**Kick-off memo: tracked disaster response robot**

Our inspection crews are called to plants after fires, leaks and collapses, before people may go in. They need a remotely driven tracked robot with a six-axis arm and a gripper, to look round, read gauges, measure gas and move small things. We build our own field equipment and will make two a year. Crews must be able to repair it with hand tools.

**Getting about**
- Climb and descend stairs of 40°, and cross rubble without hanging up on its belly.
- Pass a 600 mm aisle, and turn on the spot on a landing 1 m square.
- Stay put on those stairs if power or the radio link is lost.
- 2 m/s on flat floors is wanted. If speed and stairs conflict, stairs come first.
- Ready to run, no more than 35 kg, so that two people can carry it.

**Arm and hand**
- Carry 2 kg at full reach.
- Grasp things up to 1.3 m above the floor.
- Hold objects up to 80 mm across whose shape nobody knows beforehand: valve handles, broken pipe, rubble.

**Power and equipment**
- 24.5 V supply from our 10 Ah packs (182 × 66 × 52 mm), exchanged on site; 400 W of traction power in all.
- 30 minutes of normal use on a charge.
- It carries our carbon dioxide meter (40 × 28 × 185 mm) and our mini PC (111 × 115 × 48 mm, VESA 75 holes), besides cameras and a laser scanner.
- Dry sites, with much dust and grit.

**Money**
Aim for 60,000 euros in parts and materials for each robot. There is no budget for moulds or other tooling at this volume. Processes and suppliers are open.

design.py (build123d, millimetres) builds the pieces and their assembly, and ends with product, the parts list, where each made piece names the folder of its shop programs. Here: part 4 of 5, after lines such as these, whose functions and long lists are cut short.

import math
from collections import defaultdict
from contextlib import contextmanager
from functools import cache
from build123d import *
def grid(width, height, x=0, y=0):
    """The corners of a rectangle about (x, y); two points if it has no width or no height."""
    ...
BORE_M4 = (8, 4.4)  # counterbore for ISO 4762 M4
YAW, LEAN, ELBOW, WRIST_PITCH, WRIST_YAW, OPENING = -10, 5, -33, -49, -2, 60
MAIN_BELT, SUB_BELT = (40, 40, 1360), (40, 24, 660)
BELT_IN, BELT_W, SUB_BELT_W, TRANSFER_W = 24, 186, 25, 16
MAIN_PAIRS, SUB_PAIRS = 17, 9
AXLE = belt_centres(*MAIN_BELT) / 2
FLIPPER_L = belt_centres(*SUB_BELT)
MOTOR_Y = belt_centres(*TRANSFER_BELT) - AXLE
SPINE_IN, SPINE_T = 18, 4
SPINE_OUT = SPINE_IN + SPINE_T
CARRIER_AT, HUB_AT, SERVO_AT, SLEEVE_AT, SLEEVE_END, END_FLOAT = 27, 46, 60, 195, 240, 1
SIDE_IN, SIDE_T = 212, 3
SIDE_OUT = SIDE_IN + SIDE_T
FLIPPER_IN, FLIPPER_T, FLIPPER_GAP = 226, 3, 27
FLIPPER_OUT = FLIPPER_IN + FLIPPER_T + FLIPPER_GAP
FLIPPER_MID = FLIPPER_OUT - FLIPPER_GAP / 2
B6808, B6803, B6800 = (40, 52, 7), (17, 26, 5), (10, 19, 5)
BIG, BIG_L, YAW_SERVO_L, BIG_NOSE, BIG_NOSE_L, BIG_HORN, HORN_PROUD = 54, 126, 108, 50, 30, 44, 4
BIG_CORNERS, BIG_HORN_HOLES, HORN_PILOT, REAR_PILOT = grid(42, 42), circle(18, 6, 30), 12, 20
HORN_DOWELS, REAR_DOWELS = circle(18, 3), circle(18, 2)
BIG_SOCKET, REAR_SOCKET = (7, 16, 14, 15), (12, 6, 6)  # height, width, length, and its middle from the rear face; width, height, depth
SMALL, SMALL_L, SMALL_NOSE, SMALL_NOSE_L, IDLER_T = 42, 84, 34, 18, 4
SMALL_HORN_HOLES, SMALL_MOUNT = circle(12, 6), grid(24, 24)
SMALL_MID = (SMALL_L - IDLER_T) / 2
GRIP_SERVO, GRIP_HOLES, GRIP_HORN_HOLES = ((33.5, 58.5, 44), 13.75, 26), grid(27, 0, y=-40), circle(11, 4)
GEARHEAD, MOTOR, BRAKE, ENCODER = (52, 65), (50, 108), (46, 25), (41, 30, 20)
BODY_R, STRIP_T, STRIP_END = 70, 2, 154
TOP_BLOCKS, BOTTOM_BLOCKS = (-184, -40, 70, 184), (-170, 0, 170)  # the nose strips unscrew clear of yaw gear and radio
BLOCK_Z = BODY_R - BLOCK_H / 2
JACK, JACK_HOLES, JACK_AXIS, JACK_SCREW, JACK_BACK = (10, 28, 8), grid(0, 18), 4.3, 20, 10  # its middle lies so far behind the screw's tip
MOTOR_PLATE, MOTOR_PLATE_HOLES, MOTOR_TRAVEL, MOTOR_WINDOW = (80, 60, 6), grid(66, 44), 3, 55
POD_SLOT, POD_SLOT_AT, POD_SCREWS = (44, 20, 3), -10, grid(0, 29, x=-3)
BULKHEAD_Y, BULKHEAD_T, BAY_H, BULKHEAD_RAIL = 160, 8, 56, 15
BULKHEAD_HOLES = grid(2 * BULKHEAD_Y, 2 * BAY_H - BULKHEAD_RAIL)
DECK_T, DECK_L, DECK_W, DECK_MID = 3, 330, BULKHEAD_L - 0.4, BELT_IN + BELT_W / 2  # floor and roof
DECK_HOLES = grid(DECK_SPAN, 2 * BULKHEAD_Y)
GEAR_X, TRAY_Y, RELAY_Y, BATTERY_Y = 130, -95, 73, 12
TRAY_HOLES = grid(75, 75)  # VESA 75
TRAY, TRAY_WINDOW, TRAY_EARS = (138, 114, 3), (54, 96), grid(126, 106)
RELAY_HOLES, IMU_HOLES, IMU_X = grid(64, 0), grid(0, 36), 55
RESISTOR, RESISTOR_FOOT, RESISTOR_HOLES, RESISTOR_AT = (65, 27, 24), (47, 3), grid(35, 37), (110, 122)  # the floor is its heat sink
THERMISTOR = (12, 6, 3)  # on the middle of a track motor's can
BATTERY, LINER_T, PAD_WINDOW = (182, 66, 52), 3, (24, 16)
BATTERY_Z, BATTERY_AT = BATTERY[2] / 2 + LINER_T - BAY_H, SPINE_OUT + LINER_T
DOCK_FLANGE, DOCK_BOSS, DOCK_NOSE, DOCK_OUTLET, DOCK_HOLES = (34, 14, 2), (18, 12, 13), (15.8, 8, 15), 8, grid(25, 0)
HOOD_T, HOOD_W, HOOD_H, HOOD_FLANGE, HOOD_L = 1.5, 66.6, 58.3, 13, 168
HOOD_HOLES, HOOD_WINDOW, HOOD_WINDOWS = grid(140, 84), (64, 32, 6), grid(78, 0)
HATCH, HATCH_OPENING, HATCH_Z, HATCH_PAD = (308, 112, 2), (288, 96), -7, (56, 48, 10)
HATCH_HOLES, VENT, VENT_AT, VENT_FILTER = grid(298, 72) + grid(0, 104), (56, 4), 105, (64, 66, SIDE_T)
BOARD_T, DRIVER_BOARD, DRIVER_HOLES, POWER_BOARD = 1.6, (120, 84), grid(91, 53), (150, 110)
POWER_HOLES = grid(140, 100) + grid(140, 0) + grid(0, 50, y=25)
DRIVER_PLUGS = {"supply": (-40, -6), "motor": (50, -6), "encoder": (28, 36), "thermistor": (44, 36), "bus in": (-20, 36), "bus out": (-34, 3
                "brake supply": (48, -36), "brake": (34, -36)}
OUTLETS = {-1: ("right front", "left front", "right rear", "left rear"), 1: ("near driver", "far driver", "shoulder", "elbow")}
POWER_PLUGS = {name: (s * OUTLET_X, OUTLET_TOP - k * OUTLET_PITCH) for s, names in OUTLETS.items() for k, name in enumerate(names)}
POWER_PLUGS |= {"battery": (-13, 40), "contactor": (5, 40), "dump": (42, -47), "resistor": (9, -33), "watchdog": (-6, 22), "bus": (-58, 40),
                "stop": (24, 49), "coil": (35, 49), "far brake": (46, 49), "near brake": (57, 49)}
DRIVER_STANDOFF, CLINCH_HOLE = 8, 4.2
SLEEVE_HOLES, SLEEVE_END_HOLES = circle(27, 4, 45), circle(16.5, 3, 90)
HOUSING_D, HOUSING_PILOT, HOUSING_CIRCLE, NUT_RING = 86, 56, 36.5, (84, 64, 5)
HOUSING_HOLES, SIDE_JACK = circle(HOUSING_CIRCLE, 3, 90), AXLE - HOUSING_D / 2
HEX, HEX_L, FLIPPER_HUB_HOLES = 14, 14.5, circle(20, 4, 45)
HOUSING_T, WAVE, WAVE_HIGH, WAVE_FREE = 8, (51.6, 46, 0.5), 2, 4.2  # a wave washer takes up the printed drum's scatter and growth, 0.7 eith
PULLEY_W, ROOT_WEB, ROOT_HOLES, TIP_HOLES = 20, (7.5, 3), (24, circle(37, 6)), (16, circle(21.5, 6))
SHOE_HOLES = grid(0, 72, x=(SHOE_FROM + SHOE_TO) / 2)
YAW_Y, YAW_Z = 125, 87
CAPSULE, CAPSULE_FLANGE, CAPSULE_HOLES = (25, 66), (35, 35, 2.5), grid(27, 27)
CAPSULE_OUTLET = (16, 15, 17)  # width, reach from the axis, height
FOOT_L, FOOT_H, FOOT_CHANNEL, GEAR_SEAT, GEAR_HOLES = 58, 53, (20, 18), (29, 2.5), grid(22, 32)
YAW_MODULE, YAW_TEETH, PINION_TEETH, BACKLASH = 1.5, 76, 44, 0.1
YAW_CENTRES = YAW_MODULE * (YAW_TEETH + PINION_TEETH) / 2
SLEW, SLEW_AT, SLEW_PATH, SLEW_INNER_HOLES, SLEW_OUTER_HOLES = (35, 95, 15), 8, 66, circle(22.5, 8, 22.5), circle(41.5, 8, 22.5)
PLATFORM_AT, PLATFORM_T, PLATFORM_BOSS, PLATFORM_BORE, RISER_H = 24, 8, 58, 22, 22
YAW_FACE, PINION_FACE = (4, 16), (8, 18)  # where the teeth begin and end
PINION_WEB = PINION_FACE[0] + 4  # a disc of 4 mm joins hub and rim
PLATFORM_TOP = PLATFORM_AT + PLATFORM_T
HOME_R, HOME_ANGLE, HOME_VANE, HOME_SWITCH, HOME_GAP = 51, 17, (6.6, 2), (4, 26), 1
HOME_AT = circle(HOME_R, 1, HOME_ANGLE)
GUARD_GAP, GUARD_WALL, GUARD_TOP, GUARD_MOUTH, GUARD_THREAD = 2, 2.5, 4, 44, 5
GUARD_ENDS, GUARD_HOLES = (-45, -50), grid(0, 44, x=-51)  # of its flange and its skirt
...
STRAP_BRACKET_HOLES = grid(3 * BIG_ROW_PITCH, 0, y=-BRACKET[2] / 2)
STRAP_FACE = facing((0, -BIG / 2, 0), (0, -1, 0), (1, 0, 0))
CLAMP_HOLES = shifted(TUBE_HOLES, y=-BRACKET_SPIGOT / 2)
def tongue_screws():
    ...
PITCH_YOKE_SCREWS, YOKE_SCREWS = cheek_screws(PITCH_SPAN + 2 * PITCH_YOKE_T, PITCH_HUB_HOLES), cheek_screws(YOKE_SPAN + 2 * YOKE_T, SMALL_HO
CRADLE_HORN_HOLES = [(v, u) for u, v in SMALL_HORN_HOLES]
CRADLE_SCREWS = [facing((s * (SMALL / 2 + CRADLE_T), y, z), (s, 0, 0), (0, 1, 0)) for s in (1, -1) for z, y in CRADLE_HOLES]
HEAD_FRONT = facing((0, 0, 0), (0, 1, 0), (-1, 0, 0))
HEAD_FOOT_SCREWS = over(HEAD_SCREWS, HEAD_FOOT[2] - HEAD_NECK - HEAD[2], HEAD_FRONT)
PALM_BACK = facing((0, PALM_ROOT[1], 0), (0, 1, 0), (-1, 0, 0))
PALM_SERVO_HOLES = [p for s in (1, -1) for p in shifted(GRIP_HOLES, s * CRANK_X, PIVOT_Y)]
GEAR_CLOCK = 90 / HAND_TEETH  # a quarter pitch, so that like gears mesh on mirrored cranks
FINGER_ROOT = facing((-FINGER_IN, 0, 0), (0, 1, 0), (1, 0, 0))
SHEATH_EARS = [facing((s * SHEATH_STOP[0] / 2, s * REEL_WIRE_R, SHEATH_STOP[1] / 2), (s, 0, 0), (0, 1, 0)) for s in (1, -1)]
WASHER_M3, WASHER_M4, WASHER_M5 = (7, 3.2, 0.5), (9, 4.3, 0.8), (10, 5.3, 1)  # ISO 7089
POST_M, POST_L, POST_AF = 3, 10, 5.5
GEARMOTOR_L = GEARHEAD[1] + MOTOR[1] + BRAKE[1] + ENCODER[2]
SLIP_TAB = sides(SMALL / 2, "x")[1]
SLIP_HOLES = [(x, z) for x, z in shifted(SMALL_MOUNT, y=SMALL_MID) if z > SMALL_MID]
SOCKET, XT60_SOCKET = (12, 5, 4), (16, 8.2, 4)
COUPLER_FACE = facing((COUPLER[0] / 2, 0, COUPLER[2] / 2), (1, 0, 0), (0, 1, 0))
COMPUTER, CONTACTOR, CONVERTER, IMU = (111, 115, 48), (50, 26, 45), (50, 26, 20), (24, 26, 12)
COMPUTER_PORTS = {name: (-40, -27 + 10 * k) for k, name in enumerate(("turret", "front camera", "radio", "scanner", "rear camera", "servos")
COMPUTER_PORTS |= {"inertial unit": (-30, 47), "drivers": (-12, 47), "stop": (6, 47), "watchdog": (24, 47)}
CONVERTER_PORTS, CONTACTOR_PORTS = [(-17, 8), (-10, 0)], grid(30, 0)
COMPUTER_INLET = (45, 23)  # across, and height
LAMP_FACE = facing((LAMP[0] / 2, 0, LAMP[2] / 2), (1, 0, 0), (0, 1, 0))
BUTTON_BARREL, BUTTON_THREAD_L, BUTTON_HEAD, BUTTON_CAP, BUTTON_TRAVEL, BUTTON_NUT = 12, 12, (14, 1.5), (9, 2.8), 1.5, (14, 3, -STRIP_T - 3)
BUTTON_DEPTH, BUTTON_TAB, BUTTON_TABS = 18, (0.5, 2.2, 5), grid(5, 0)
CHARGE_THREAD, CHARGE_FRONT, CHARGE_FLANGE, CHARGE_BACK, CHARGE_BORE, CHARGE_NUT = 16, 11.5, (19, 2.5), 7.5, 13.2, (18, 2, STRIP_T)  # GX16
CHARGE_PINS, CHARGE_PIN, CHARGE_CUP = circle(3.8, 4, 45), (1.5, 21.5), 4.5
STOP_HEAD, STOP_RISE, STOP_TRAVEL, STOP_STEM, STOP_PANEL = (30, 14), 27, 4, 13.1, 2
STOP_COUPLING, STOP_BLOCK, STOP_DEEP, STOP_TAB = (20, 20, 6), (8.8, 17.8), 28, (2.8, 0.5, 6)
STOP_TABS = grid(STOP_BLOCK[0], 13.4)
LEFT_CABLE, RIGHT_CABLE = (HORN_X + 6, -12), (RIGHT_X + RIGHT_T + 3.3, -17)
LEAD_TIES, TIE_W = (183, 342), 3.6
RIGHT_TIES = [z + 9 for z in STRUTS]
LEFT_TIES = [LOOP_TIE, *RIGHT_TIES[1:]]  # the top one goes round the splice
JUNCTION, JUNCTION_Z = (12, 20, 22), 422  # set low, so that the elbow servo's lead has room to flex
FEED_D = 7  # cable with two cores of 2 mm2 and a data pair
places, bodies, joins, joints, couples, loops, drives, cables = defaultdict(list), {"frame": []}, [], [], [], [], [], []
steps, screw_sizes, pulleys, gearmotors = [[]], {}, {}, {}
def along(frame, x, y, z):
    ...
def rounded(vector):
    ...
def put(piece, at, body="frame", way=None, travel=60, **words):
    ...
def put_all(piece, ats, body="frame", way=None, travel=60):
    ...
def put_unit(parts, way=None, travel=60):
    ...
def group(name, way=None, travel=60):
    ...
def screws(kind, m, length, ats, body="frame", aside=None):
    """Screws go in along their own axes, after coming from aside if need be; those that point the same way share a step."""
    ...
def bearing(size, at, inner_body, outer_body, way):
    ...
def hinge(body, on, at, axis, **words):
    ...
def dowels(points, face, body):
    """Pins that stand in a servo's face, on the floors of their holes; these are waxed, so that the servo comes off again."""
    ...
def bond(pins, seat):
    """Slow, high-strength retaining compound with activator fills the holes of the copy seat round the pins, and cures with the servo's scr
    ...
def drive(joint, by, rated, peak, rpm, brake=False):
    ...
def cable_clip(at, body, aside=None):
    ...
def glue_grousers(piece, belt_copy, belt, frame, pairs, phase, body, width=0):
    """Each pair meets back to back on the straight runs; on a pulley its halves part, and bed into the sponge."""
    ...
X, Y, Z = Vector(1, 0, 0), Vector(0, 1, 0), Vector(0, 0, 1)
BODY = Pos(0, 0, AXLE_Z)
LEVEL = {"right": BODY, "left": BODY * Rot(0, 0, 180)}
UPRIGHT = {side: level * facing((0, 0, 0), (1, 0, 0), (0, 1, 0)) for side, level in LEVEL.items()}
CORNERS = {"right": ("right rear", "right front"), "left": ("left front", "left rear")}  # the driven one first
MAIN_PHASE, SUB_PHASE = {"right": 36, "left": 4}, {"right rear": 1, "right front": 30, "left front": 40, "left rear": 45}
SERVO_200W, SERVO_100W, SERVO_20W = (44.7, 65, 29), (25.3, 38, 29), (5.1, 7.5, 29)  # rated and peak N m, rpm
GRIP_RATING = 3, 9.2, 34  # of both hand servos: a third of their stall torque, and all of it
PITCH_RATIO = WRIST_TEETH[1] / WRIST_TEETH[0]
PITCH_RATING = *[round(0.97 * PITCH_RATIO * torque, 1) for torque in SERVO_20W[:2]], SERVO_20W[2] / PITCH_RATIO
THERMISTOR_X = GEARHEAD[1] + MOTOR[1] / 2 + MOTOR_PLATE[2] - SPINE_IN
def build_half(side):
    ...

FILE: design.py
def build_bay(side):
    level = LEVEL[side]
    out, floor, roof = along(level, 1, 0, 0), level * Pos(DECK_MID, 0, -BAY_H), level * Pos(DECK_MID, 0, BAY_H) * Rot(0, 180, 0)
    hood, tray, relay = floor * Pos(0, BATTERY_Y), floor * Pos(GEAR_X - DECK_MID, TRAY_Y), floor * Pos(GEAR_X - DECK_MID, RELAY_Y)
    joins.append([put("Motor thermistor", level * Pos(THERMISTOR_X, -MOTOR_Y), way=Z, travel=20), gearmotors["left" if side == "right" else "right"], "glue"])
    with group(f"{side} floor", out, 240):
        plate = put("Floor", floor)
        joins.append([put("Battery liner", hood, way=Z), plate, "glue"])
        with group(f"{side} hood", Z):
            sheet = put("Battery hood", hood)
            for standoff in put_all("Clinch standoff", over(HOOD_STANDOFFS + HOOD_IMU_HOLES, HOOD_H, hood), way=-Z, travel=12):
                joins.append([standoff, sheet, "press"])
            joins.append([put("Battery liner", hood * Pos(0, 0, HOOD_H - LINER_T), way=-Z), sheet, "glue"])
        put_all("Small washer", over(HOOD_HOLES, HOOD_T, hood), way=Z, travel=12)
        screws("Button", 3, 5, over(HOOD_HOLES, HOOD_T + WASHER_M3[2], hood))
        put("Driver board", hood * Pos(GEAR_X - DECK_MID, 0, HOOD_H + DRIVER_STANDOFF), way=Z)
        screws("Button", 3, 6, over(HOOD_STANDOFFS, HOOD_H + DRIVER_STANDOFF + BOARD_T, hood))
        put("Contactor" if side == "right" else "Converter", relay, way=Z)
        screws("Button", 3, 6, over(RELAY_HOLES, 3, relay))
        if side == "right":
            put_all("Hexagon standoff", over(POWER_HOLES, 0, tray), way=Z)
            screws("Countersunk", 3, 8, under(POWER_HOLES, -DECK_T, tray))
            put("Power board", tray * Pos(0, 0, POST_L), way=Z)
            screws("Button", 3, 6, over(POWER_HOLES, POST_L + BOARD_T, tray))
            resistor = floor * Pos(RESISTOR_AT[0] - DECK_MID, RESISTOR_AT[1])
            put("Brake resistor", resistor, way=Z)
            screws("Button", 3, 6, over(RESISTOR_HOLES, RESISTOR_FOOT[1], resistor))
        else:
            with group("computer", Z):
                put("Computer tray", tray)
                put("Computer", tray * Pos(0, 0, TRAY[2]), way=Z)
                screws("Countersunk", 3, 8, under(TRAY_HOLES, 0, tray))
            screws("Button", 3, 6, over(TRAY_EARS, TRAY[2], tray))
            put("Inertial unit", hood * Pos(IMU_X - DECK_MID, 0, HOOD_H + DRIVER_STANDOFF), way=Z)
            screws("Button", 3, 8, over(HOOD_IMU_HOLES, HOOD_H + DRIVER_STANDOFF + 3, hood))
        joins.append([put("Slide tape", floor, way=-Z), plate, "glue"])
    put("Roof", roof, way=out, travel=240)
    screws("Countersunk", 3, 10, under(DECK_HOLES, -DECK_T, floor) + under(DECK_HOLES, -DECK_T, roof))


def build_top_strip():
    strip = BODY * Pos(0, 0, BODY_R)
    with group("top strip", Z):
        put("Top strip", strip)
        put("Laser scanner", strip * Pos(0, SCANNER_Y, STRIP_T), way=Z)
        put("Radio", strip * Pos(0, RADIO_Y, STRIP_T), way=Z)
        screws("Button", 3, 6, under(shifted(SCANNER_HOLES, y=SCANNER_Y) + shifted(RADIO_HOLES, y=RADIO_FOOT_Y), 0, strip))
        for body, name in zip(BUTTONS_AT, ("Main switch", "Start button")):
            at = strip * Pos(*BUTTONS_AT[body], STRIP_T)
            button = put_unit([(name, at), (f"{name} cap", at, body)], Z)
            put(f"{name} nut", at, way=-Z)
            joints.append({"name": body, "type": "slide", "on": "frame", "moves": body, "at": rounded(at.position), "axis": [0, 0, -1], "range": [0, BUTTON_TRAVEL], "holds_by": button})
        put("Charge socket", strip * Pos(*CHARGE_AT), way=-Z)
        put("Charge socket nut", strip * Pos(*CHARGE_AT), way=Z)
    screws("Button", 3, 8, over(TOP_STRIP_HOLES, STRIP_T, strip))
    put_all("Plain washer", over(grid(LIP_SCREWS, 0), 0, strip * LIP_FACE), way=-Y, travel=12)
    screws("Button", 4, 8, over(grid(LIP_SCREWS, 0), WASHER_M4[2], strip * LIP_FACE))


def build_nose(end):
    """end is -1 at the rear, 1 at the front."""
    nose = BODY * facing((0, end * AXLE, 0), (end, 0, 0), (0, end, 0))
    camera, stop, lamp = nose * POD_FRONT * Pos(0, 0, -POD_WALL), nose * POD_PANEL * Pos(STOP_AT, 0), nose * POD_PANEL * Pos(LAMP_AT, 0)
    with group("rear nose" if end < 0 else "front nose", Y * end, 320):
        put("Rear pod" if end < 0 else "Front pod", nose)
        put("Fisheye camera", camera, path=[rounded(Y * -end * 12), rounded(Z * -50)])
        screws("Cap", 2, 6, over(CAMERA_HOLES, 0, nose * POD_FRONT))
        if end < 0:
            put_unit([("Lamp", lamp), ("Lamp reflector", lamp * LAMP_FACE)], Z)
            screws("Button", 3, 8, under(LAMP_HOLES, -POD_WALL, lamp))
            button = put_unit([("Stop button", stop), ("Stop button head", stop, "stop")], Z)
            joints.append({"name": "stop", "type": "slide", "on": "frame", "moves": "stop", "at": rounded((stop * Pos(0, 0, STOP_RISE)).position), "axis": [0, 0, -1],
                           "range": [0, STOP_TRAVEL], "holds_by": button})
            put("Stop button nut", stop * Pos(0, 0, STOP_PANEL - POD_WALL), way=-Z)
            put("Stop button contacts", stop, way=-Z)
        put("Nose strip", nose, way=-Z)
        put_all("Tapping screw", under(POD_SCREWS, -STRIP_T, nose * NOSE_TOP), way=-Z, travel=12)
    screws("Button", 3, 8, over(NOSE_TOP_HOLES, 0, nose * NOSE_TOP) + over(NOSE_BOTTOM_HOLES, 0, nose * NOSE_BOTTOM))


def build_track(side):
    upright, (driven, idle) = UPRIGHT[side], CORNERS[side]
    out, loop, hatch = along(upright, 0, 0, 1), upright * Pos(-AXLE, 0, DECK_MID), upright * Pos(0, HATCH_Z, SIDE_OUT)
    with group(f"{side} track", out, 240):
        belt = put("Main belt", loop)
        glue_grousers("Main grouser", belt, MAIN_BELT, loop, MAIN_PAIRS, MAIN_PHASE[side], "frame", BELT_W)
    couples.append({"follows": f"{idle} drum", "drive": f"{driven} drum", "between": [pulleys[idle, "drum"], pulleys[driven, "drum"]], "belt": belt})
    put_all("Wave washer", over(grid(2 * AXLE, 0), SIDE_IN + B6808[2], upright), way=out, travel=40)
    with group(f"{side} side", out):
        put("Side plate", upright * Pos(0, 0, SIDE_IN))
        for x in (-AXLE, AXLE):
            put("Bearing housing", upright * Pos(x, 0, SIDE_OUT), way=out)
            put("Nut ring", upright * Pos(x, 0, SIDE_IN - NUT_RING[2]), way=-out)
            screws("Cap", 4, 12, over(shifted(HOUSING_HOLES, x), SIDE_OUT + HOUSING_T - BORE_M4[1], upright))
        put("Jack block", upright * Pos(SIDE_JACK - JACK_BACK, 0, SIDE_OUT), way=out)
        screws("Button", 4, 10, under(SIDE_JACK_HOLES, SIDE_IN, upright))
        jack = upright * facing((SIDE_JACK, 0, SIDE_OUT + JACK_AXIS), (-1, 0, 0), (0, 1, 0))
        put("Lock nut", jack * Pos(0, 0, JACK_BACK + JACK[0] / 2), way=along(jack, 0, 0, 1), travel=10)
        screws("Cap", 4, JACK_SCREW, [jack * Pos(0, 0, JACK_SCREW)])
    screws("Button", 4, 12, over(BULKHEAD_HOLES, SIDE_OUT, upright))
    put("Battery" if side == "right" else "Power pack", LEVEL[side] * Pos(BATTERY_AT + BATTERY[0] / 2, BATTERY_Y, LINER_T - BAY_H), way=out, travel=240)
    with group(f"{side} hatch", out):
        cover = put("Hatch", hatch)
        for mat in [put("Hatch pad", upright * Pos(BATTERY_Y, BATTERY_Z, SIDE_OUT) * FLIP, way=-out), *put_all("Vent filter", under(grid(2 * VENT_AT, 0), 0, hatch), way=-out)]:
            joins.append([cover, mat, "glue"])
    screws("Button", 3, 5, over(HATCH_HOLES, HATCH[2], hatch))


def build_flipper(corner, axle, driven):
    drum, body, tip, out = f"{corner} drum", f"{corner} flipper", f"{corner} tip", along(axle, 0, 0, 1)
    frame = axle if driven else axle * Rot(0, 0, 180)
    inside, loop, tip_axle = FLIPPER_IN + FLIPPER_T, frame * Pos(0, 0, FLIPPER_MID), frame * Pos(FLIPPER_L, 0, FLIPPER_MID)
    with group(f"{corner} frame", out):
        plate = put("Flipper inner plate", frame * Pos(0, 0, FLIPPER_IN), body)
        joins.append([put("Flipper bush", frame * Pos(0, 0, FLIPPER_IN), body, out), plate, "press"])
        put("Flipper shoe", frame * Pos(0, 0, inside), body, out)
        screws("Button", 4, 12, under(SHOE_HOLES, FLIPPER_IN, frame), body)
        with group(f"{corner} tip wheel", out):
            pin = put("Tip axle", tip_axle * Pos(0, 0, -FLIPPER_GAP / 2), body)
            inner, outer = bearing(6800, tip_axle * Pos(0, 0, -PULLEY_W / 2), body, tip, -out)
            wheel = put("Tip pulley", tip_axle * Pos(0, 0, -PULLEY_W / 2), tip, out)
            for inner, outer in ((inner, outer), bearing(6800, tip_axle * Pos(0, 0, PULLEY_W / 2 - B6800[2]), body, tip, out)):
                joins.extend([[inner, pin, "press"], [outer, wheel, "press"]])
            for seat in over([(0, 0)], PULLEY_W / 2, tip_axle) + under([(0, 0)], -PULLEY_W / 2, tip_axle):
                put("Tip spacer", seat, body, along(seat, 0, 0, 1), 12)
        screws("Button", 5, 12, under([(FLIPPER_L, 0)], FLIPPER_IN, frame), body)
    root = put("Root pulley", axle * Pos(0, 0, SLEEVE_END - ROOT_WEB[0]), drum, out)
    screws("Cap", 3, 10, over(SLEEVE_END_HOLES, SLEEVE_END + ROOT_WEB[1], axle), drum)
    with group(f"{corner} belt", out):
        belt = put("Sub belt", loop, body)
        glue_grousers("Sub grouser", belt, SUB_BELT, loop, SUB_PAIRS, SUB_PHASE[corner], body)
    put("Flipper hub", frame * Pos(0, 0, SLEEVE_END + END_FLOAT), body, out)
    put("Flipper outer plate", frame * Pos(0, 0, FLIPPER_OUT), body, out)
    screws("Button", 6, 12, over([(0, 0)], FLIPPER_OUT + FLIPPER_T, frame), body)
    screws("Button", 5, 10, over(FLIPPER_HUB_HOLES, FLIPPER_OUT + FLIPPER_T, frame), body)
    screws("Button", 4, 12, over(SHOE_HOLES, FLIPPER_OUT + FLIPPER_T, frame), body)
    screws("Button", 5, 12, over([(FLIPPER_L, 0)], FLIPPER_OUT + FLIPPER_T, frame), body)
    hinge(tip, body, tip_axle, -X)
    couples.append({"follows": tip, "drive": drum, "between": [wheel, root], "belt": belt})  # a swing of the flipper turns it too


BASE = BODY * Pos(0, YAW_Y, YAW_Z)
TURRET = BASE * Rot(0, 0, YAW)
SHOULDER = TURRET * Pos(0, SHOULDER_Y, SHOULDER_Z)
UPPER = SHOULDER * Rot(LEAN, 0, 0)
FORE = UPPER * Pos(0, 0, UPPER_L) * Rot(ELBOW, 0, 0)
PITCH_SERVO = FORE * facing((PITCH_HORN_X + SMALL_L, 0, FORE_L), (-1, 0, 0), (0, 0, 1))
WRIST = FORE * Pos(WRIST_X, 0, FORE_L - PITCH_CENTRES)
PITCHED = WRIST * Rot(WRIST_PITCH, 0, 0)
YAWED = PITCHED * Pos(0, 0, WRIST_L) * Rot(0, WRIST_YAW, 0)
FLANGE = YAWED * Pos(0, ROLL_DROP, FLANGE_AT)
ROLL_SERVO = FLANGE * Pos(0, 0, -SMALL_L) * Rot(0, 0, -90)
PALM = FLANGE * Rot(90, 0, 0)
PALM_UNDER = PALM * Rot(0, 180, 0)
SENSOR_HEAD = YAWED * Pos(0, ROLL_DROP - HEAD_RISE, YOKE_REACH + YOKE_T + HEAD_NECK + HEAD[2]) * Rot(90, 0, 0)
REEL_SEAT = PALM_UNDER * Pos(-CRANK_X, PIVOT_Y, PALM_TOP) * Rot(0, 0, REEL_ANGLE)
RACK_Z = SHOULDER_Z + BIG / 2
RACK = TURRET * Pos(0, 0, RACK_Z)
USB_HUB = TURRET * facing((USB_HUB_X, SHOULDER_Y - BIG / 2, SHOULDER_Z), (0, -1, 0), (1, 0, 0))
YAW_SERVO = TURRET * Pos(-YAW_CENTRES, 0, PLATFORM_AT + YAW_SERVO_L) * Rot(0, 0, 90) * FLIP
CROSSWISE, WRIST_CROSSWISE = facing((REAR_X, 0, 0), (-1, 0, 0), (0, -1, 0)), facing((0, -SMALL_MID, 0), (0, 1, 0), (0, 0, 1))
FINGER_REACH = (CRANK_X + LINK_L * math.sin(math.radians(OPENING)), PIVOT_Y + LINK_L * math.cos(math.radians(OPENING)))
FINGERS = {"right": PALM * Pos(*FINGER_REACH), "left": PALM_UNDER * Pos(*FINGER_REACH)}


def pivot(at, body):
    """A flanged bush, screwed down on the face at its place, with a link running round it."""
    put("Pivot bush", at, body, along(at, 0, 0, 1), 20)
    screws("Button", 3, 8 if body == "wrist roll" else 10, [at * Pos(0, 0, PIVOT_L + PIVOT_FLANGE)], body)

def build_finger(side, sign):
    up, ahead, finger = along(PALM, 0, 0, 1), along(PALM, 0, 1, 0), FINGERS[side] * FINGER_ROOT
    crank, link, body = "grip" if sign < 0 else "right crank", f"{side} link", f"{side} finger"
    root, follower = (PALM * Pos(sign * x, PIVOT_Y) * Rot(0, 0, 90 - sign * OPENING) for x in (CRANK_X, CRANK_X + LINK_STEP))
    with group(f"{side} finger", ahead):
        carrier = put("Finger carrier", FINGERS[side], body)
        for k in range(BEADS + 1):
            seat = finger * Pos(0, 0, BEAD_AT + k * BEAD_PITCH)
            with group(f"{side} bead {k + 1}", ahead, 20):
                put("Bead" if k < BEADS else "Fingertip", seat, body)
                put("Grip ring", seat, body, in_place="opened")
        put("Finger spring", finger * Pos(0, 0, SPRING_AT), body, -ahead, 20)
        joins.append([put("Finger wire", finger, body, in_place="threaded"), carrier, "linked"])  # it slides in the carrier, against the spring
        with group(f"{side} back", ahead, 100):
            back = finger * Pos(0, 0, CARRIER_T / 2)
            bow, pad = put("Finger back", back, body), back * facing((BACK_FLOOR, 0, BACK_FOOT[1] + FINGER_PAD[0] / 2), (-1, 0, 0), (0, 0, 1))
            joins.append([put("Finger pad", pad, body, along(pad, 0, 0, 1), 40), bow, "glue"])
        screws("Button", 3, 10, over(BACK_HOLES, BACK_FOOT[1], back), body)
    put("Crank", root * Pos(0, 0, LINK_Z), crank, up)
    if sign > 0:
        pivot(root * Pos(0, 0, PALM_TOP), "wrist roll")
    gear = put("Finger gear", root * Pos(0, 0, LINK_Z + LINK_T) * Rot(0, 0, GEAR_CLOCK), crank, up)
    screws("Button", 2.5, 8, over(GRIP_HORN_HOLES[1::2], LINK_Z + LINK_T + GEAR_T, root), crank)
    if sign < 0:
        screws("Button", 2.5, 12, over(GRIP_HORN_HOLES[::2], LINK_Z + LINK_T + GEAR_T, root), crank)
    pivot(root * Pos(LINK_L, 0, PALM_TOP), body)
    for face, way in ((follower, up), (follower * FLIP, -up)):
        put("Finger link", face * Pos(0, 0, LINK_Z), link, way)
        pivot(face * Pos(0, 0, PALM_TOP), "wrist roll")
        pivot(face * Pos(LINK_L, 0, PALM_TOP), body)
        if way is up:
            put("Link post", follower * Pos(LINK_L / 2, 0), link, -up)
        screws("Button", 3, 8, [face * Pos(LINK_L / 2, 0, LINK_Z + LINK_T)], link)
    hinge(crank, "wrist roll", root * Pos(0, 0, LINK_Z), up * sign, **({"range": [0, round(OPENING - CLOSED, 1)]} if sign < 0 else {}))
    hinge(body, crank, root * Pos(LINK_L, 0, LINK_Z), up)
    hinge(link, "wrist roll", follower, up)
    loops.append({"between": [link, body], "at": rounded((follower * Pos(LINK_L, 0)).position), "axis": rounded(up)})
    return gear


def build_hand():
    up, ahead = along(PALM, 0, 0, 1), along(PALM, 0, 1, 0)
    roll = put_unit([("Wrist servo", ROLL_SERVO, "wrist yaw"), ("Wrist servo horn", FLANGE, "wrist roll")])
    put_unit([("Slip ring", ROLL_SERVO, "wrist yaw"), ("Slip ring rotor", FLANGE, "wrist roll")], ahead)
    screws("Button", 3, 6, over(SLIP_HOLES, 2, ROLL_SERVO * SLIP_TAB), "wrist yaw")
    put("Palm root", PALM, "wrist roll", ahead)
    screws("Button", 3, 12, over(SMALL_HORN_HOLES, 0, PALM * PALM_BACK), "wrist roll")
    with group("lower palm", -up):
        put("Palm plate", PALM_UNDER * Pos(0, 0, PALM_TOP - PALM_T), "wrist roll")
        put("Sheath stop", REEL_SEAT, "wrist roll", -up)
        screws("Countersunk", 3, 10, under(SHEATH_STOP_HOLES, -PALM_T, REEL_SEAT), "wrist roll")
        for ear in (REEL_SEAT * at for at in SHEATH_EARS):
            put("Adjuster nut", ear, "wrist roll", along(ear, 0, 0, 1), 10)
            put("Wire adjuster", ear * Pos(0, 0, ADJUSTER_OUT), "wrist roll", along(ear, 0, 0, 1), ADJUSTER_THREAD + 2)
    screws("Button", 3, 8, over(PALM_ROOT_HOLES, PALM_TOP, PALM_UNDER), "wrist roll")
    for frame, body, turn in ((PALM_UNDER, "reel", REEL_ANGLE), (PALM, "grip", 90 + OPENING)):
        at, name = frame * Pos(-CRANK_X, PIVOT_Y, LINK_Z), f"{body.capitalize()} servo"
        drive(body, put_unit([(name, at, "wrist roll"), (f"{name} horn", at * Rot(0, 0, turn), body)], up), *GRIP_RATING)
    put("Palm plate", PALM * Pos(0, 0, PALM_TOP - PALM_T), "wrist roll", up)
    screws("Button", 3, 8, over(PALM_ROOT_HOLES, PALM_TOP, PALM), "wrist roll")
    screws("Button", 2.5, 6, over(PALM_SERVO_HOLES, PALM_TOP, PALM) + over(PALM_SERVO_HOLES, PALM_TOP, PALM_UNDER), "wrist roll")
    reel = REEL_SEAT * Pos(0, 0, LINK_PLAY)
    put("Reel", reel, "reel", -up)
    screws("Button", 2.5, 6, over(GRIP_HORN_HOLES, REEL[0][1], reel), "reel")
    put("Set screw", reel * Pos(0, 0, REEL_WIRE_AT + WIRE_D / 2 + SET_SCREW[1]), "reel", -up, SET_SCREW[1] + 2)
    hinge("wrist roll", "wrist yaw", FLANGE, ahead)
    hinge("reel", "wrist roll", reel, -up, range=[0, REEL_TURN])
    drive("wrist roll", roll, *SERVO_20W)
    driver, driven = build_finger("left", -1), build_finger("right", 1)
    couples.append({"follows": "right crank", "drive": "grip", "ratio": 1, "between": [driven, driver]})


def build_wrist(tube):
    across, ahead, down, outward = along(FORE, 1, 0, 0), along(PITCHED, 0, 0, 1), along(PITCHED, 0, 1, 0), along(YAWED, 0, 0, 1)
    joins.append([put("Pitch axle", WRIST * facing((PITCH_HORN_X - WRIST_X, 0, 0), (1, 0, 0), (0, 0, 1)), "elbow", -across, 80), tube, "glue"])
    horn = PITCH_SERVO * Pos(0, 0, SMALL_L) * Rot(0, 0, 180 / WRIST_TEETH[0] + PITCH_RATIO * WRIST_PITCH)
    drive("wrist pitch", put_unit([("Wrist servo", PITCH_SERVO, "elbow"), ("Wrist servo horn", horn, "pitch pinion")], along(FORE, 0, 0, 1)), *PITCH_RATING)
    screws("Button", 3, 6, [FORE * Pos(FORE_X, 0, TUBE_AT) * at for at in tongue_screws()], "elbow")
    pinion, hubs = put("Pitch pinion", horn, "pitch pinion", -across, 20), []
    screws("Countersunk", 3, 10, over(SMALL_HORN_HOLES, WRIST_FACE, horn), "pitch pinion")
    for piece, s in (("Pitch gear", -1), ("Pitch hub", 1)):
        seat = PITCHED * facing((s * (PITCH_SPAN / 2 - PITCH_HUB_T), 0, 0), (s, 0, 0), (0, 0, 1))
        with group(piece.lower(), across * s, 20):
            hubs.append(put(piece, seat, "wrist pitch"))
            joins.append([bearing(6800, seat, "elbow", "wrist pitch", across * -s)[1], hubs[-1], "press"])
    with group("wrist", ahead, 130):
        put("Pitch yoke", PITCHED, "wrist pitch")
        put("Wrist shim", PITCHED * Pos(0, 0, PITCH_REACH + PITCH_YOKE_T), "wrist pitch", ahead)
        case, turning = PITCHED * Pos(0, 0, WRIST_L) * WRIST_CROSSWISE, YAWED * WRIST_CROSSWISE
        servo = put_unit([("Wrist servo", case, "wrist pitch"), ("Wrist servo horn", turning * Pos(0, 0, SMALL_L), "wrist yaw"),
                          ("Wrist servo idler", turning * Pos(0, 0, -IDLER_T) * FLIP, "wrist yaw")], ahead)
        screws("Button", 3, 14, under(SMALL_MOUNT, PITCH_REACH, PITCHED), "wrist pitch")
    screws("Button", 3, 10, [PITCHED * at for at in PITCH_YOKE_SCREWS], "wrist pitch")
    frame, cradle = YAWED * Rot(0, 0, 90), PALM * Pos(0, -FLANGE_AT)
    put("Wrist yoke", frame, "wrist yaw", outward)
    screws("Button", 3, 6, [frame * at for at in YOKE_SCREWS[len(SMALL_HORN_HOLES):]], "wrist yaw")
    put("Roll cradle", cradle, "wrist yaw", down)
    screws("Button", 3, 12, under(CRADLE_HORN_HOLES, SMALL / 2 + CRADLE_GAP, cradle), "wrist yaw")
    with group("sensor head", outward):
        head, face = put("Sensor head", SENSOR_HEAD, "wrist yaw"), SENSOR_HEAD * HEAD_FRONT
        for camera, z in zip(("Fisheye camera", "Thermal camera"), HEAD_CAMERAS):
            put(camera, face * Pos(0, z, -HEAD_WALL), "wrist yaw", -outward)
            screws("Cap", 2, 6, over(shifted(CAMERA_HOLES, y=z), 0, face), "wrist yaw")
        joins.append([put("Microphone", face * Pos(*MIC_AT, -MIC[1]), "wrist yaw", -outward), head, "glue"])
    screws("Button", 3, 6, [SENSOR_HEAD * at for at in HEAD_FOOT_SCREWS], "wrist yaw")
    with group("hand", down):
        build_hand()
    screws("Button", 3, 8, [cradle * at for at in CRADLE_SCREWS], "wrist yaw")
    hinge("wrist pitch", "elbow", WRIST, across, range=[-100 - WRIST_PITCH, 100 - WRIST_PITCH])
    hinge("pitch pinion", "elbow", horn, across)
    hinge("wrist yaw", "wrist pitch", YAWED, down, range=[-90 - WRIST_YAW, 90 - WRIST_YAW])
    couples.append({"follows": "pitch pinion", "drive": "wrist pitch", "ratio": -PITCH_RATIO, "between": [pinion, hubs[0]]})
    drive("wrist yaw", servo[:2], *SERVO_20W)


ARM_HORNS = {joint: UPPER * Pos(0, 0, z) * CROSSWISE * Pos(0, 0, BIG_L) for joint, z in (("shoulder", 0), ("elbow", UPPER_L))}


def arm_servo(joint, case, case_body, member):
    """The upper arm takes the torque from its horn by dowels."""
    drive(joint, put_unit([("Servo 200 W", case, case_body), ("Servo 200 W horn", ARM_HORNS[joint], "shoulder")]), *SERVO_200W)
    bond(dowels(HORN_DOWELS, ARM_HORNS[joint], "shoulder"), member)


def build_forearm(member):
    base, tube = FORE * CROSSWISE, FORE * Pos(FORE_X, 0, TUBE_AT)
    arm_servo("elbow", base, "elbow", member)
    put("Idler stub", base * FLIP, "elbow", along(FORE, 1, 0, 0))
    screws("Countersunk", 4, 12, over(BIG_CORNERS, STUB_T, base * FLIP), "elbow")
    bracket = put("Elbow bracket", tube, "elbow", along(FORE, 0, 0, 1))
    screws("Cap", 4, 16, over(BRACKET_HOLES, 0, tube), "elbow")
    put("Elbow strap", tube * STRAP_FACE, "elbow", along(FORE, 0, -1, 0), 20)
    screws("Button", 3, 6, over(STRAP_SERVO_HOLES + STRAP_BRACKET_HOLES, STRAP[2], tube * STRAP_FACE), "elbow")
    forearm = put("Forearm", tube, "elbow", along(FORE, 0, 0, 1))
    joins.append([forearm, bracket, "glue"])
    for s in (1, -1):
        plate = tube * facing((0, s * TUBE_D / 2, BRACKET_SPIGOT / 2), (0, s, 0), (1, 0, 0))
        put("Clamp plate", plate, "elbow", along(plate, 0, 0, 1), 20)
        screws("Button", 4, 10, over(CLAMP_HOLES, CLAMP_PLATE[2], plate), "elbow")
    build_wrist(forearm)


def build_arm():
    across, base = along(TURRET, 1, 0, 0), SHOULDER * CROSSWISE
    left, right = UPPER * facing((HORN_X, 0, 0), (-1, 0, 0), (0, 0, 1)), UPPER * facing((RIGHT_X, 0, 0), (1, 0, 0), (0, 0, 1))
    member = put("Left member", left, "shoulder")
    with group("shoulder servo", across):
        arm_servo("shoulder", base, "yaw", member)
        put("Idler stub", base * FLIP, "yaw", across)
        screws("Countersunk", 4, 12, over(BIG_CORNERS, STUB_T, base * FLIP), "yaw")
        put("USB hub", USB_HUB, "yaw", along(USB_HUB, 0, 0, 1))
        screws("Button", 3, 6, over(USB_HUB_HOLES, 3, USB_HUB), "yaw")
        put("Harness plate", RACK, "yaw", Z)
        screws("Button", 4, 10, over(SHOULDER_HOLES, RACK_T, RACK), "yaw")
        socket = RACK * Pos(*COUPLER_AT, RACK_T)
        put_unit([("Turret socket", socket, "yaw"), ("Turret plug", socket * COUPLER_FACE, "yaw")], Z)
        screws("Button", 3, 6, over(COUPLER_HOLES, 3, socket), "yaw")
    with group("forearm", across):
        build_forearm(member)
    put_all("Plain washer", over(MEMBER_HORN_HOLES, LEFT_T, left), "shoulder", -across, 12)
    screws("Button", 4, 14, over(MEMBER_HORN_HOLES, LEFT_T + WASHER_M4[2], left), "shoulder")
    put_all("Strut collar", under(STRUT_HOLES, 0, left), "shoulder", across)
    put_all("Strut", under(STRUT_HOLES, -COLLAR_FLOOR, left), "shoulder", across)
    screws("Countersunk", 3, 16, over(STRUT_HOLES, LEFT_T, left), "shoulder")
    put_all("Strut collar", under(STRUT_HOLES, 0, right), "shoulder", across)
    with group("right member", across):
        other = put("Right member", right, "shoulder")
        joins.append([put("Member cover", right, "shoulder", -across, 20), other, "glue"])
        for (x, _), body in zip(MEMBER_ENDS, ("yaw", "elbow")):
            bearing("RB2508", right * Pos(x, 0, ROLLER_AT), body, "shoulder", across)
        put_all("Bearing retainer", over(MEMBER_ENDS, RIGHT_T + ROLLER_NIP, right), "shoulder", across, 20)
        screws("Countersunk", 3, 16, [right * at for at in RETAINER_SCREWS], "shoulder")
    screws("Button", 3, 20, over(STRUT_HOLES, RIGHT_T, right), "shoulder")
    for servo, body in ((base, "yaw"), (FORE * CROSSWISE, "elbow")):
        cap = servo * FLIP * Pos(0, 0, STUB_L + ROLLER_NIP)
        put("Stub cap", cap, body, across, 20)
        screws("Countersunk", 3, 10, over(STUB_CAP_HOLES, STUB_CAP[2], cap), body)
    junction = UPPER * facing((HORN_X, LEFT_CABLE[1], JUNCTION_Z), (1, 0, 0), (0, 0, 1))
    joins.append([put_unit([("Cable junction", junction, "shoulder"), ("Junction contacts", junction, "shoulder")], across, 20)[0], member, "glue"])
    for left_z, right_z in zip(LEFT_TIES, RIGHT_TIES):
        joins.append([put("Splice tie" if left_z == LEFT_TIES[-1] else "Left cable tie", UPPER * Pos(0, 0, left_z), "shoulder", in_place="tied"), member, "tie"])
        joins.append([put("Right cable tie", UPPER * Pos(0, 0, right_z), "shoulder", in_place="tied"), other, "tie"])
    for z in LEAD_TIES:
        put("Lead tie", UPPER * Pos(*LEFT_CABLE, z), "shoulder", in_place="tied")
    platform, pinion = TURRET * Pos(0, 0, PLATFORM_AT), TURRET * Pos(-YAW_CENTRES, 0, PLATFORM_AT) * FLIP * Rot(0, 0, PINION_CLOCK)
    with group("platform", -Z):
        plate = put("Platform", platform, "yaw")
        joins.append([put("Cable liner", platform * Pos(0, 0, PLATFORM_T), "yaw", Z), plate, "press"])
        joins.append([put("Home switch", TURRET * Pos(*HOME_AT[0], HOME_TIP), "yaw", Z), plate, "glue"])
    screws("Cap", 4, 12, under(SHOULDER_HOLES, BORE_M4[1], platform), "yaw")
    put("Servo riser", platform * Pos(-YAW_CENTRES, 0, PLATFORM_T), "yaw", Z)
    servo = put_unit([("Servo 100 W", YAW_SERVO, "yaw"), ("Servo 100 W horn", pinion, "yaw pinion"), ("Servo 100 W plug", YAW_SERVO, "yaw")], Z, 140)[:2]
    screws("Cap", 4, 40, under(YAW_SERVO_HOLES, 0, platform), "yaw")
    pins = dowels(HORN_DOWELS, pinion, "yaw pinion")
    wheel = put("Yaw pinion", pinion, "yaw pinion", -Z)
    bond(pins, wheel)
    screws("Cap", 4, 20, over(BIG_HORN_HOLES, PINION_WEB, pinion), "yaw pinion")
    put("Pinion guard", platform, "yaw", -Z)
    screws("Button", 3, 8, under(GUARD_HOLES, -GUARD_TOP, platform), "yaw")
    put("Servo cap", YAW_SERVO * FLIP, "yaw", Z)
    screws("Cap", 4, 12, over(BIG_CORNERS[::3], 4, YAW_SERVO * FLIP), "yaw")
    holder, camera = platform * Pos(*METER_AT, PLATFORM_T), platform * Pos(*DEPTH_AT, PLATFORM_T)
    meter = holder * Pos(0, 0, HOLDER_WALL)
    put("Meter holder", holder, "yaw", Z)
    put_unit([("Gas meter", meter, "yaw"), ("Gas meter plug", meter * METER_FACE * Pos(0, METER_PLUG_AT), "yaw"),
              *[(f"Gas meter {name}", meter * METER_FACE * Pos(0, size[2]), "yaw") for name, size in zip(("grille", "display"), METER_WINDOWS)]], Z, 240)
    screws("Button", 3, 16, under(METER_HOLES, -PLATFORM_T, holder), "yaw")
    screws("Button", 3, 8, [holder * at for at in HOLDER_SCREWS], "yaw")
    put("Depth camera", camera, "yaw", Z)
    for tie in YAW_TIES:
        put("Lead tie", TURRET * Location(tie), "yaw", in_place="tied")
    screws("Button", 3, 12, under(DEPTH_HOLES, -PLATFORM_T, camera), "yaw")
    hinge("yaw", "frame", TURRET * Pos(0, 0, SLEW_AT + SLEW[2] / 2), Z, range=[-170 - YAW, 170 - YAW])
    hinge("yaw pinion", "yaw", pinion, Z)
    hinge("shoulder", "yaw", SHOULDER * Pos(FORE_X, 0, 0), across, range=[-90 - LEAN, 90 - LEAN])
    hinge("elbow", "shoulder", FORE * Pos(FORE_X, 0, 0), across, range=[-163 - ELBOW, -ELBOW])
    ratio = YAW_TEETH / PINION_TEETH
    couples.append({"follows": "yaw pinion", "drive": "yaw", "ratio": ratio, "between": [wheel, "Yaw gear-1"], "planet": True})
    drive("yaw", servo, round(0.95 * ratio * SERVO_100W[0]), round(0.95 * ratio * SERVO_100W[1]), SERVO_100W[2] / ratio)


PINION_CLOCK = 180 / PINION_TEETH - YAW * YAW_TEETH / PINION_TEETH
HOME_TIP = YAW_FACE[1] + HOME_VANE[1] + HOME_GAP

def build_robot():
    with group("right half"):
        build_half("right")
    put_all("Spine block", [BODY * Pos(0, y, BLOCK_Z) for y in TOP_BLOCKS] + [BODY * Pos(0, y, -BLOCK_Z) * FLIP for y in BOTTOM_BLOCKS], way=-X)
    with group("arm foot", Z):
        put("Arm foot", BASE)
        put_unit([("Yaw slip ring", BASE * Pos(0, 0, -FOOT_H)), ("Yaw slip ring rotor", TURRET * Pos(0, 0, CAPSULE[1] - FOOT_H), "yaw")], -Z, 100)
        screws("Countersunk", 3, 8, under(CAPSULE_HOLES, -FOOT_H - CAPSULE_FLANGE[2], BASE))
    screws("Countersunk", 5, 12, over(block_holes("right"), SPINE_OUT, UPRIGHT["right"]))
    # The slip ring's lower cables are laid into the open half, through this clip; the plugs of its upper ones wait for the arm
    cable_clip(UPRIGHT["right"] * Pos(*SPINE_CLIP_HOLE, SPINE_IN) * FLIP * Rot(0, 0, 90) * Pos(-CLIP_REACH, 0), "frame")
    with group("left half", -X, 260):
        build_half("left")
    screws("Countersunk", 5, 12, over(block_holes("left"), SPINE_OUT, UPRIGHT["left"]))
    for side in LEVEL:
        build_bay(side)
    build_top_strip()
    for side, corners in CORNERS.items():
        build_track(side)
        for corner, x in zip(corners, (-AXLE, AXLE)):
            build_flipper(corner, UPRIGHT[side] * Pos(x, 0), x < 0)
    for end in (-1, 1):  # the tracks are tightened before the spine's ends are closed
        build_nose(end)
    gear = put("Yaw gear", BASE, way=Z)
    joins.append([put("Home vane", BASE * Pos(0, 0, YAW_FACE[1]) * Rot(0, 0, HOME_ANGLE), way=Z), gear, "glue"])
    screws("Countersunk", 5, 16, over(GEAR_HOLES, SLEW_AT - 1, BASE))
    put_unit([("Yaw bearing outer ring", BASE * Pos(0, 0, SLEW_AT)), ("Yaw bearing inner ring", TURRET * Pos(0, 0, SLEW_AT), "yaw")], Z)
    screws("Cap", 4, 18, over(SLEW_OUTER_HOLES, SLEW_AT + SLEW[2] - BORE_M4[1], BASE))
    with group("arm", Z):
        build_arm()
    screws("Cap", 4, 20, over(SLEW_INNER_HOLES, PLATFORM_TOP, TURRET), "yaw", along(TURRET, 0, -100, 0))
    cable_clip(RACK * Pos(*RACK_CLIP_HOLE, RACK_T) * Rot(0, 0, 90) * Pos(-CLIP_REACH, 0), "yaw", along(TURRET, 0, 100, 60))


CABLE_BEND = 3.2  # bend radius, in diameters


def run(body, frame, *corners):
    return body, [(frame * Pos(*corner)).position for corner in corners]


def cable(d, finish, *runs, bend=CABLE_BEND):
    """Each run belongs to one body and goes straight between rounded corners; from run to run the cable hangs free."""
    through = []
    for body, points in runs:
        ways = [(b - a).normalized() for a, b in zip(points, points[1:])]
        stations = [(points[0], ways[0])]
        for corner, before, after in zip(points[1:], ways, ways[1:]):
            back = bend * d * math.tan(math.radians(before.get_angle(after)) / 2)
            stations += [(corner - before * back, before), (corner + after * back, after)]
        stations.append((points[-1], ways[-1]))
        through += [[body, rounded(at), rounded(way)] for k, (at, way) in enumerate(stations) if not k or (at - stations[k - 1][0]).length > 1]
    cables.append({"d": d, "finish": finish, "through": through})


def rise(socket, z):
    """From an upright socket to the height z."""
    return socket, (*socket[:2], z)


def drop(socket, z):
    return rise(socket, z)[::-1]


POWER, BUS, USB, LEAD, LAN = "red rubber", "grey rubber", "#eee0e2 rubber", "black rubber", "blue rubber"
POWER_AT = {name: (GEAR_X + x, TRAY_Y + y, POST_L + BOARD_T - BAY_H) for name, (x, y) in POWER_PLUGS.items()}
DRIVER_AT = {side: {name: (s * (GEAR_X + x), s * (BATTERY_Y + y), HOOD_H + DRIVER_STANDOFF + BOARD_T - BAY_H) for name, (x, y) in DRIVER_PLUGS.items()}
             for side, s in (("right", 1), ("left", -1))}
PORT_AT = {name: (-GEAR_X - x, -TRAY_Y - y, TRAY[2] + COMPUTER[2] - SOCKET[2] - BAY_H) for name, (x, y) in COMPUTER_PORTS.items()}
CONVERTER_AT = [(-GEAR_X - x, -RELAY_Y - y, CONVERTER[2] - SOCKET[2] - BAY_H) for x, y in CONVERTER_PORTS]
CONTACTOR_AT = [(GEAR_X + x, RELAY_Y + y, CONTACTOR[2] - SOCKET[2] - BAY_H) for x, y in CONTACTOR_PORTS]
CORE_D, XT60_PITCH = 5.5, 7.2
TURRET_USB_D, FOOT_LANE_Z = 5, YAW_Z - FOOT_H + FOOT_CHANNEL[1] / 2  # the bundle's middle in the foot's channel
CAMERA_LANE_Z = (GEARHEAD[0] / 2 + YAW_Z - FOOT_H - CAPSULE_FLANGE[2]) / 2  # between the front gearmotor and the slip ring
LANES = {"shoulder": (0.4, -FEED_D / 2), "elbow": (0.4, FEED_D / 2), "turret": (-4.5, 0)}  # x and y on the slip ring's rotor
SOCKET_X, FLANK, YAW_PORT = REAR_X - BIG_SOCKET[3], BIG / 2 + BIG_SOCKET[0], PLATFORM_AT + YAW_SERVO_L + FEED_D / 2 + 1
YAW_LEAD = [(SOCKET_X - FEED_D / 2, SHOULDER_Y - FLANK, SHOULDER_Z + 4), (SOCKET_X - FEED_D / 2, -20, 61), (-10, -24, 74), (-42, -44, 54), (-98, -70, 36), (-104, -62, 88),
            (-YAW_CENTRES, -58, YAW_PORT), (-YAW_CENTRES, -ANGLED_PLUG[1] / 2, YAW_PORT)]
USB_PORT_AT = {name: (USB_HUB_X + x, SHOULDER_Y - BIG / 2 - USB_HUB_SIZE[2] + SOCKET[2], SHOULDER_Z + y) for name, (x, y) in USB_HUB_PORTS.items()}
YAW_TIES = [Plane((Vector(a) + Vector(b)) / 2, z_dir=Vector(b) - Vector(a)) for a, b in (YAW_LEAD[1:3], YAW_LEAD[-3:-1])]


def in_body(d, finish, *corners):
    cable(d, finish, run("frame", BODY, *corners))


def wire_drives():
    dock_y, dock_z = DOCK_AT["right"]
    for k, way in enumerate((-1, 1)):  # single cores of 6 mm2, one to each pole of a plug
        x, z, pole = SPINE_IN - DOCK_OUTLET, dock_z + way * 3, way * XT60_PITCH / 2
        battery, contactor = (tuple(Vector(POWER_AT[name]) + (pole, 0)) for name in ("battery", "contactor"))
        in_body(CORE_D, (LEAD, POWER)[k], (x, dock_y - DOCK_BOSS[0] / 2, z), (x, -62, z), (90, -63, z), *drop(battery, z))
        in_body(CORE_D, POWER, *rise(contactor, 26), *drop(tuple(Vector(CONTACTOR_AT[1]) + (pole, 0)), 26))
    in_body(3, LEAD, *rise(POWER_AT["coil"], 53), *drop(tuple(Vector(CONTACTOR_AT[0]) + (2, 0)), 53))
    in_body(3, POWER, *rise(POWER_AT["dump"], 53), (111, -60, 53), *drop(tuple(Vector(CONTACTOR_AT[0]) - (2, 0)), 53))
    in_body(FEED_D, POWER, *rise(POWER_AT["near driver"], 46), *drop(DRIVER_AT["right"]["supply"], 46))
    in_body(FEED_D, POWER, *rise(POWER_AT["far driver"], 30), (50, -64, 30), (-35, -64, 30), *drop(DRIVER_AT["left"]["supply"], 52))
    end = GEARMOTOR_L + MOTOR_PLATE[2] - SPINE_IN
    brake = end - ENCODER[2] - BRAKE[1] / 2
    for level in LEVEL.values():
        cable(FEED_D, POWER, run("frame", level, *rise(DRIVER_AT["right"]["motor"], 49), *drop((end - ENCODER[2] - BRAKE[1] - 6, -MOTOR_Y, MOTOR[0] / 2), 49)))
        cable(4, BUS, run("frame", level, *rise(DRIVER_AT["right"]["encoder"], 34), *drop((end - ENCODER[2] / 2, -MOTOR_Y, ENCODER[1] / 2), 34)))
        cable(3, LEAD, run("frame", level, *rise(DRIVER_AT["right"]["brake"], 42), *drop((brake, -MOTOR_Y, BRAKE[0] / 2), 42)))
        cable(2, LEAD, run("frame", level, *rise(DRIVER_AT["right"]["thermistor"], 38), *drop((THERMISTOR_X, -MOTOR_Y, MOTOR[0] / 2 + THERMISTOR[2]), 38)))
    in_body(3, LEAD, *rise(POWER_AT["near brake"], 30), *drop(DRIVER_AT["right"]["brake supply"], 30))
    in_body(3, LEAD, *rise(POWER_AT["far brake"], 4), (58, -11, 41), (-60, -28, 34), *drop(DRIVER_AT["left"]["brake supply"], 47))
    resistor = (RESISTOR_AT[0] - RESISTOR[0] / 2, RESISTOR_AT[1], RESISTOR[2] / 2 - BAY_H)
    in_body(5, POWER, *rise(POWER_AT["resistor"], 52), (56, -60, 52), (56, 72, 52), (56, 72, resistor[2]), (56, *resistor[1:]), resistor)
    servo, low, high = SERVO_AT + REAR_SOCKET[2], -46, 18  # each swing servo has a lead of its own, under the motors
    for k, corner in enumerate(OUTLETS[-1]):
        way, end, y = 1 if "right" in corner else -1, 1 if "front" in corner else -1, -37 - 9 * k
        x = -4 * way
        in_body(FEED_D, BUS, *rise(POWER_AT[corner], high), (56 - 4 * k, y, high), (x, y, high), (x, y, low), (x, end * (AXLE if way > 0 else 150), low), (x, end * AXLE, 0), (way * servo, end * AXLE, 0))


def wire_switches():
    tabs = [(x, y - AXLE - STOP_AT, POD_TOP - STOP_DEEP - STOP_TAB[2]) for y, x in STOP_TABS]
    in_body(3, LEAD, *rise(POWER_AT["stop"], 42), (12, -64, 45), *drop(tabs[-1], 45))
    in_body(3, LEAD, *rise(PORT_AT["stop"], 45), (-60, 10, 50), (-12, -40, 44), *drop(tabs[0], 45))
    in_body(3, LEAD, *rise(PORT_AT["watchdog"], 38), (-60, -24, 42), (20, -46, 34), *drop(POWER_AT["watchdog"], 10))
    under_button = STRIP_TOP - BUTTON_DEPTH - BUTTON_TAB[2]
    in_body(3, LEAD, *rise(POWER_AT["start"], 36), *drop((BUTTONS_AT["start"][0] + BUTTON_TABS[1][0], BUTTONS_AT["start"][1], under_button), 36))
    for side, way, tab in (("right", 1, BUTTON_TABS[1]), ("left", -1, BUTTON_TABS[0])):
        y, z = DOCK_AT[side]
        switch, charge = ((way * (SPINE_IN - DOCK_OUTLET), way * y + s * 4, z + DOCK_BOSS[1] / 2) for s in (1, -1))
        in_body(2, LEAD, *rise(switch, 0), *drop((BUTTONS_AT["main"][0] + tab[0], BUTTONS_AT["main"][1], under_button), 6))
        in_body(4, LEAD, *rise(charge, 2), (-8, 8 * way, 12), *drop((way * CHARGE_PINS[0][0], CHARGE_AT[1] + CHARGE_PINS[0][1], BODY_R - CHARGE_BACK - CHARGE_CUP), 42))


def wire_computer():
    dock_y, dock_z = DOCK_AT["left"]
    first, second = [(DOCK_OUTLET - SPINE_IN, s * DOCK_BOSS[0] / 2 - dock_y, dock_z) for s in (1, -1)]
    inlet = (COMPUTER[0] / 2 - SOCKET[2] - GEAR_X, -TRAY_Y - COMPUTER_INLET[0], TRAY[2] + COMPUTER_INLET[1] - BAY_H)
    in_body(4, LEAD, first, (first[0], inlet[1], dock_z), (-50, *inlet[1:]), inlet)
    in_body(3, LEAD, second, (second[0], -60, dock_z), (-70, -RELAY_Y, -45), (CONVERTER[0] / 2 - GEAR_X, -RELAY_Y, -45))
    in_body(3, USB, *rise(PORT_AT["inertial unit"], 36), *drop((-IMU_X, -BATTERY_Y, HOOD_H + DRIVER_STANDOFF + IMU[2] - SOCKET[2] - BAY_H), 36))
    in_body(3, BUS, *rise(PORT_AT["drivers"], 36), *drop(DRIVER_AT["left"]["bus in"], 36))
    in_body(3, BUS, *rise(DRIVER_AT["left"]["bus out"], 33), (-60, -56, 27), (0, -54, 26), *drop(DRIVER_AT["right"]["bus in"], 33))
    in_body(3, BUS, *rise(PORT_AT["servos"], 15), (-28, -9, 18), (36, -34, 13), *drop(POWER_AT["bus"], 1))
    in_body(4, LAN, *rise(PORT_AT["scanner"], 44), (-66, 24, 44), (-11, 0, 44), (-11, -30, 50), *drop((-4, SCANNER_Y, STRIP_TOP), 50))
    in_body(4, LAN, *rise(PORT_AT["radio"], 38), (-59, 30, 38), (-9, 10, 38), (-9, -30, 42), *drop((-4, RADIO_FOOT_Y, STRIP_TOP), 42))
    for socket, y, x, device in zip(CONVERTER_AT, (-64, -58), (-9, 0), ((0, -AXLE - LAMP_LEAD, POD_TOP), (3, RADIO_FOOT_Y, STRIP_TOP))):
        in_body(3, LEAD, *rise(socket, 38), (-40, y, 38), (x, y, 38), *drop(device, 38))
    in_body(3, LEAD, (RADIO[0] / 2, -126, 88), (38, -126, 92), (38, -100, 104), (SCANNER[0] / 2, -100, 102))
    back = AXLE + POD_FACE - POD_WALL - CAMERA[2]
    in_body(3, USB, *rise(PORT_AT["rear camera"], 47), (-72, 10, 46), (-13, -14, 40), (-12, -200, 45), (-6, -AXLE, 40), (-6, -AXLE, POD_CAMERA), (-6, -back, POD_CAMERA))
    in_body(3, USB, *rise(PORT_AT["front camera"], 30), (-5, 45, 24), (0, 80, CAMERA_LANE_Z), (0, AXLE, CAMERA_LANE_Z), (0, AXLE, POD_CAMERA), (0, back, POD_CAMERA))


def into_the_foot(name, y_in, *corners):
    """Into the spine at y_in, through the clip there, and along the foot's channel to the slip ring's outlet."""
    x, y = LANES[name]
    clip_x, clip_z, z = SPINE_IN - CLIP_HIGH + x, SPINE_CLIP_HOLE[1] + CLIP_REACH - y, FOOT_LANE_Z - y
    return run("frame", BODY, *corners, (clip_x, y_in, clip_z), (clip_x, SPINE_CLIP_HOLE[0] + 20, clip_z), (x, 80, z), (x, YAW_Y - CAPSULE_OUTLET[1], z))


def out_of_the_liner(name, x_out, *corners):
    """Up from the slip ring's rotor, and through the clip on the harness plate as far as x_out."""
    x, y = LANES[name]
    z = RACK_Z + RACK_T + CLIP_HIGH - x
    return run("yaw", TURRET, *rise((x, y, PLATFORM_TOP), z), (x_out, y, z), *corners)
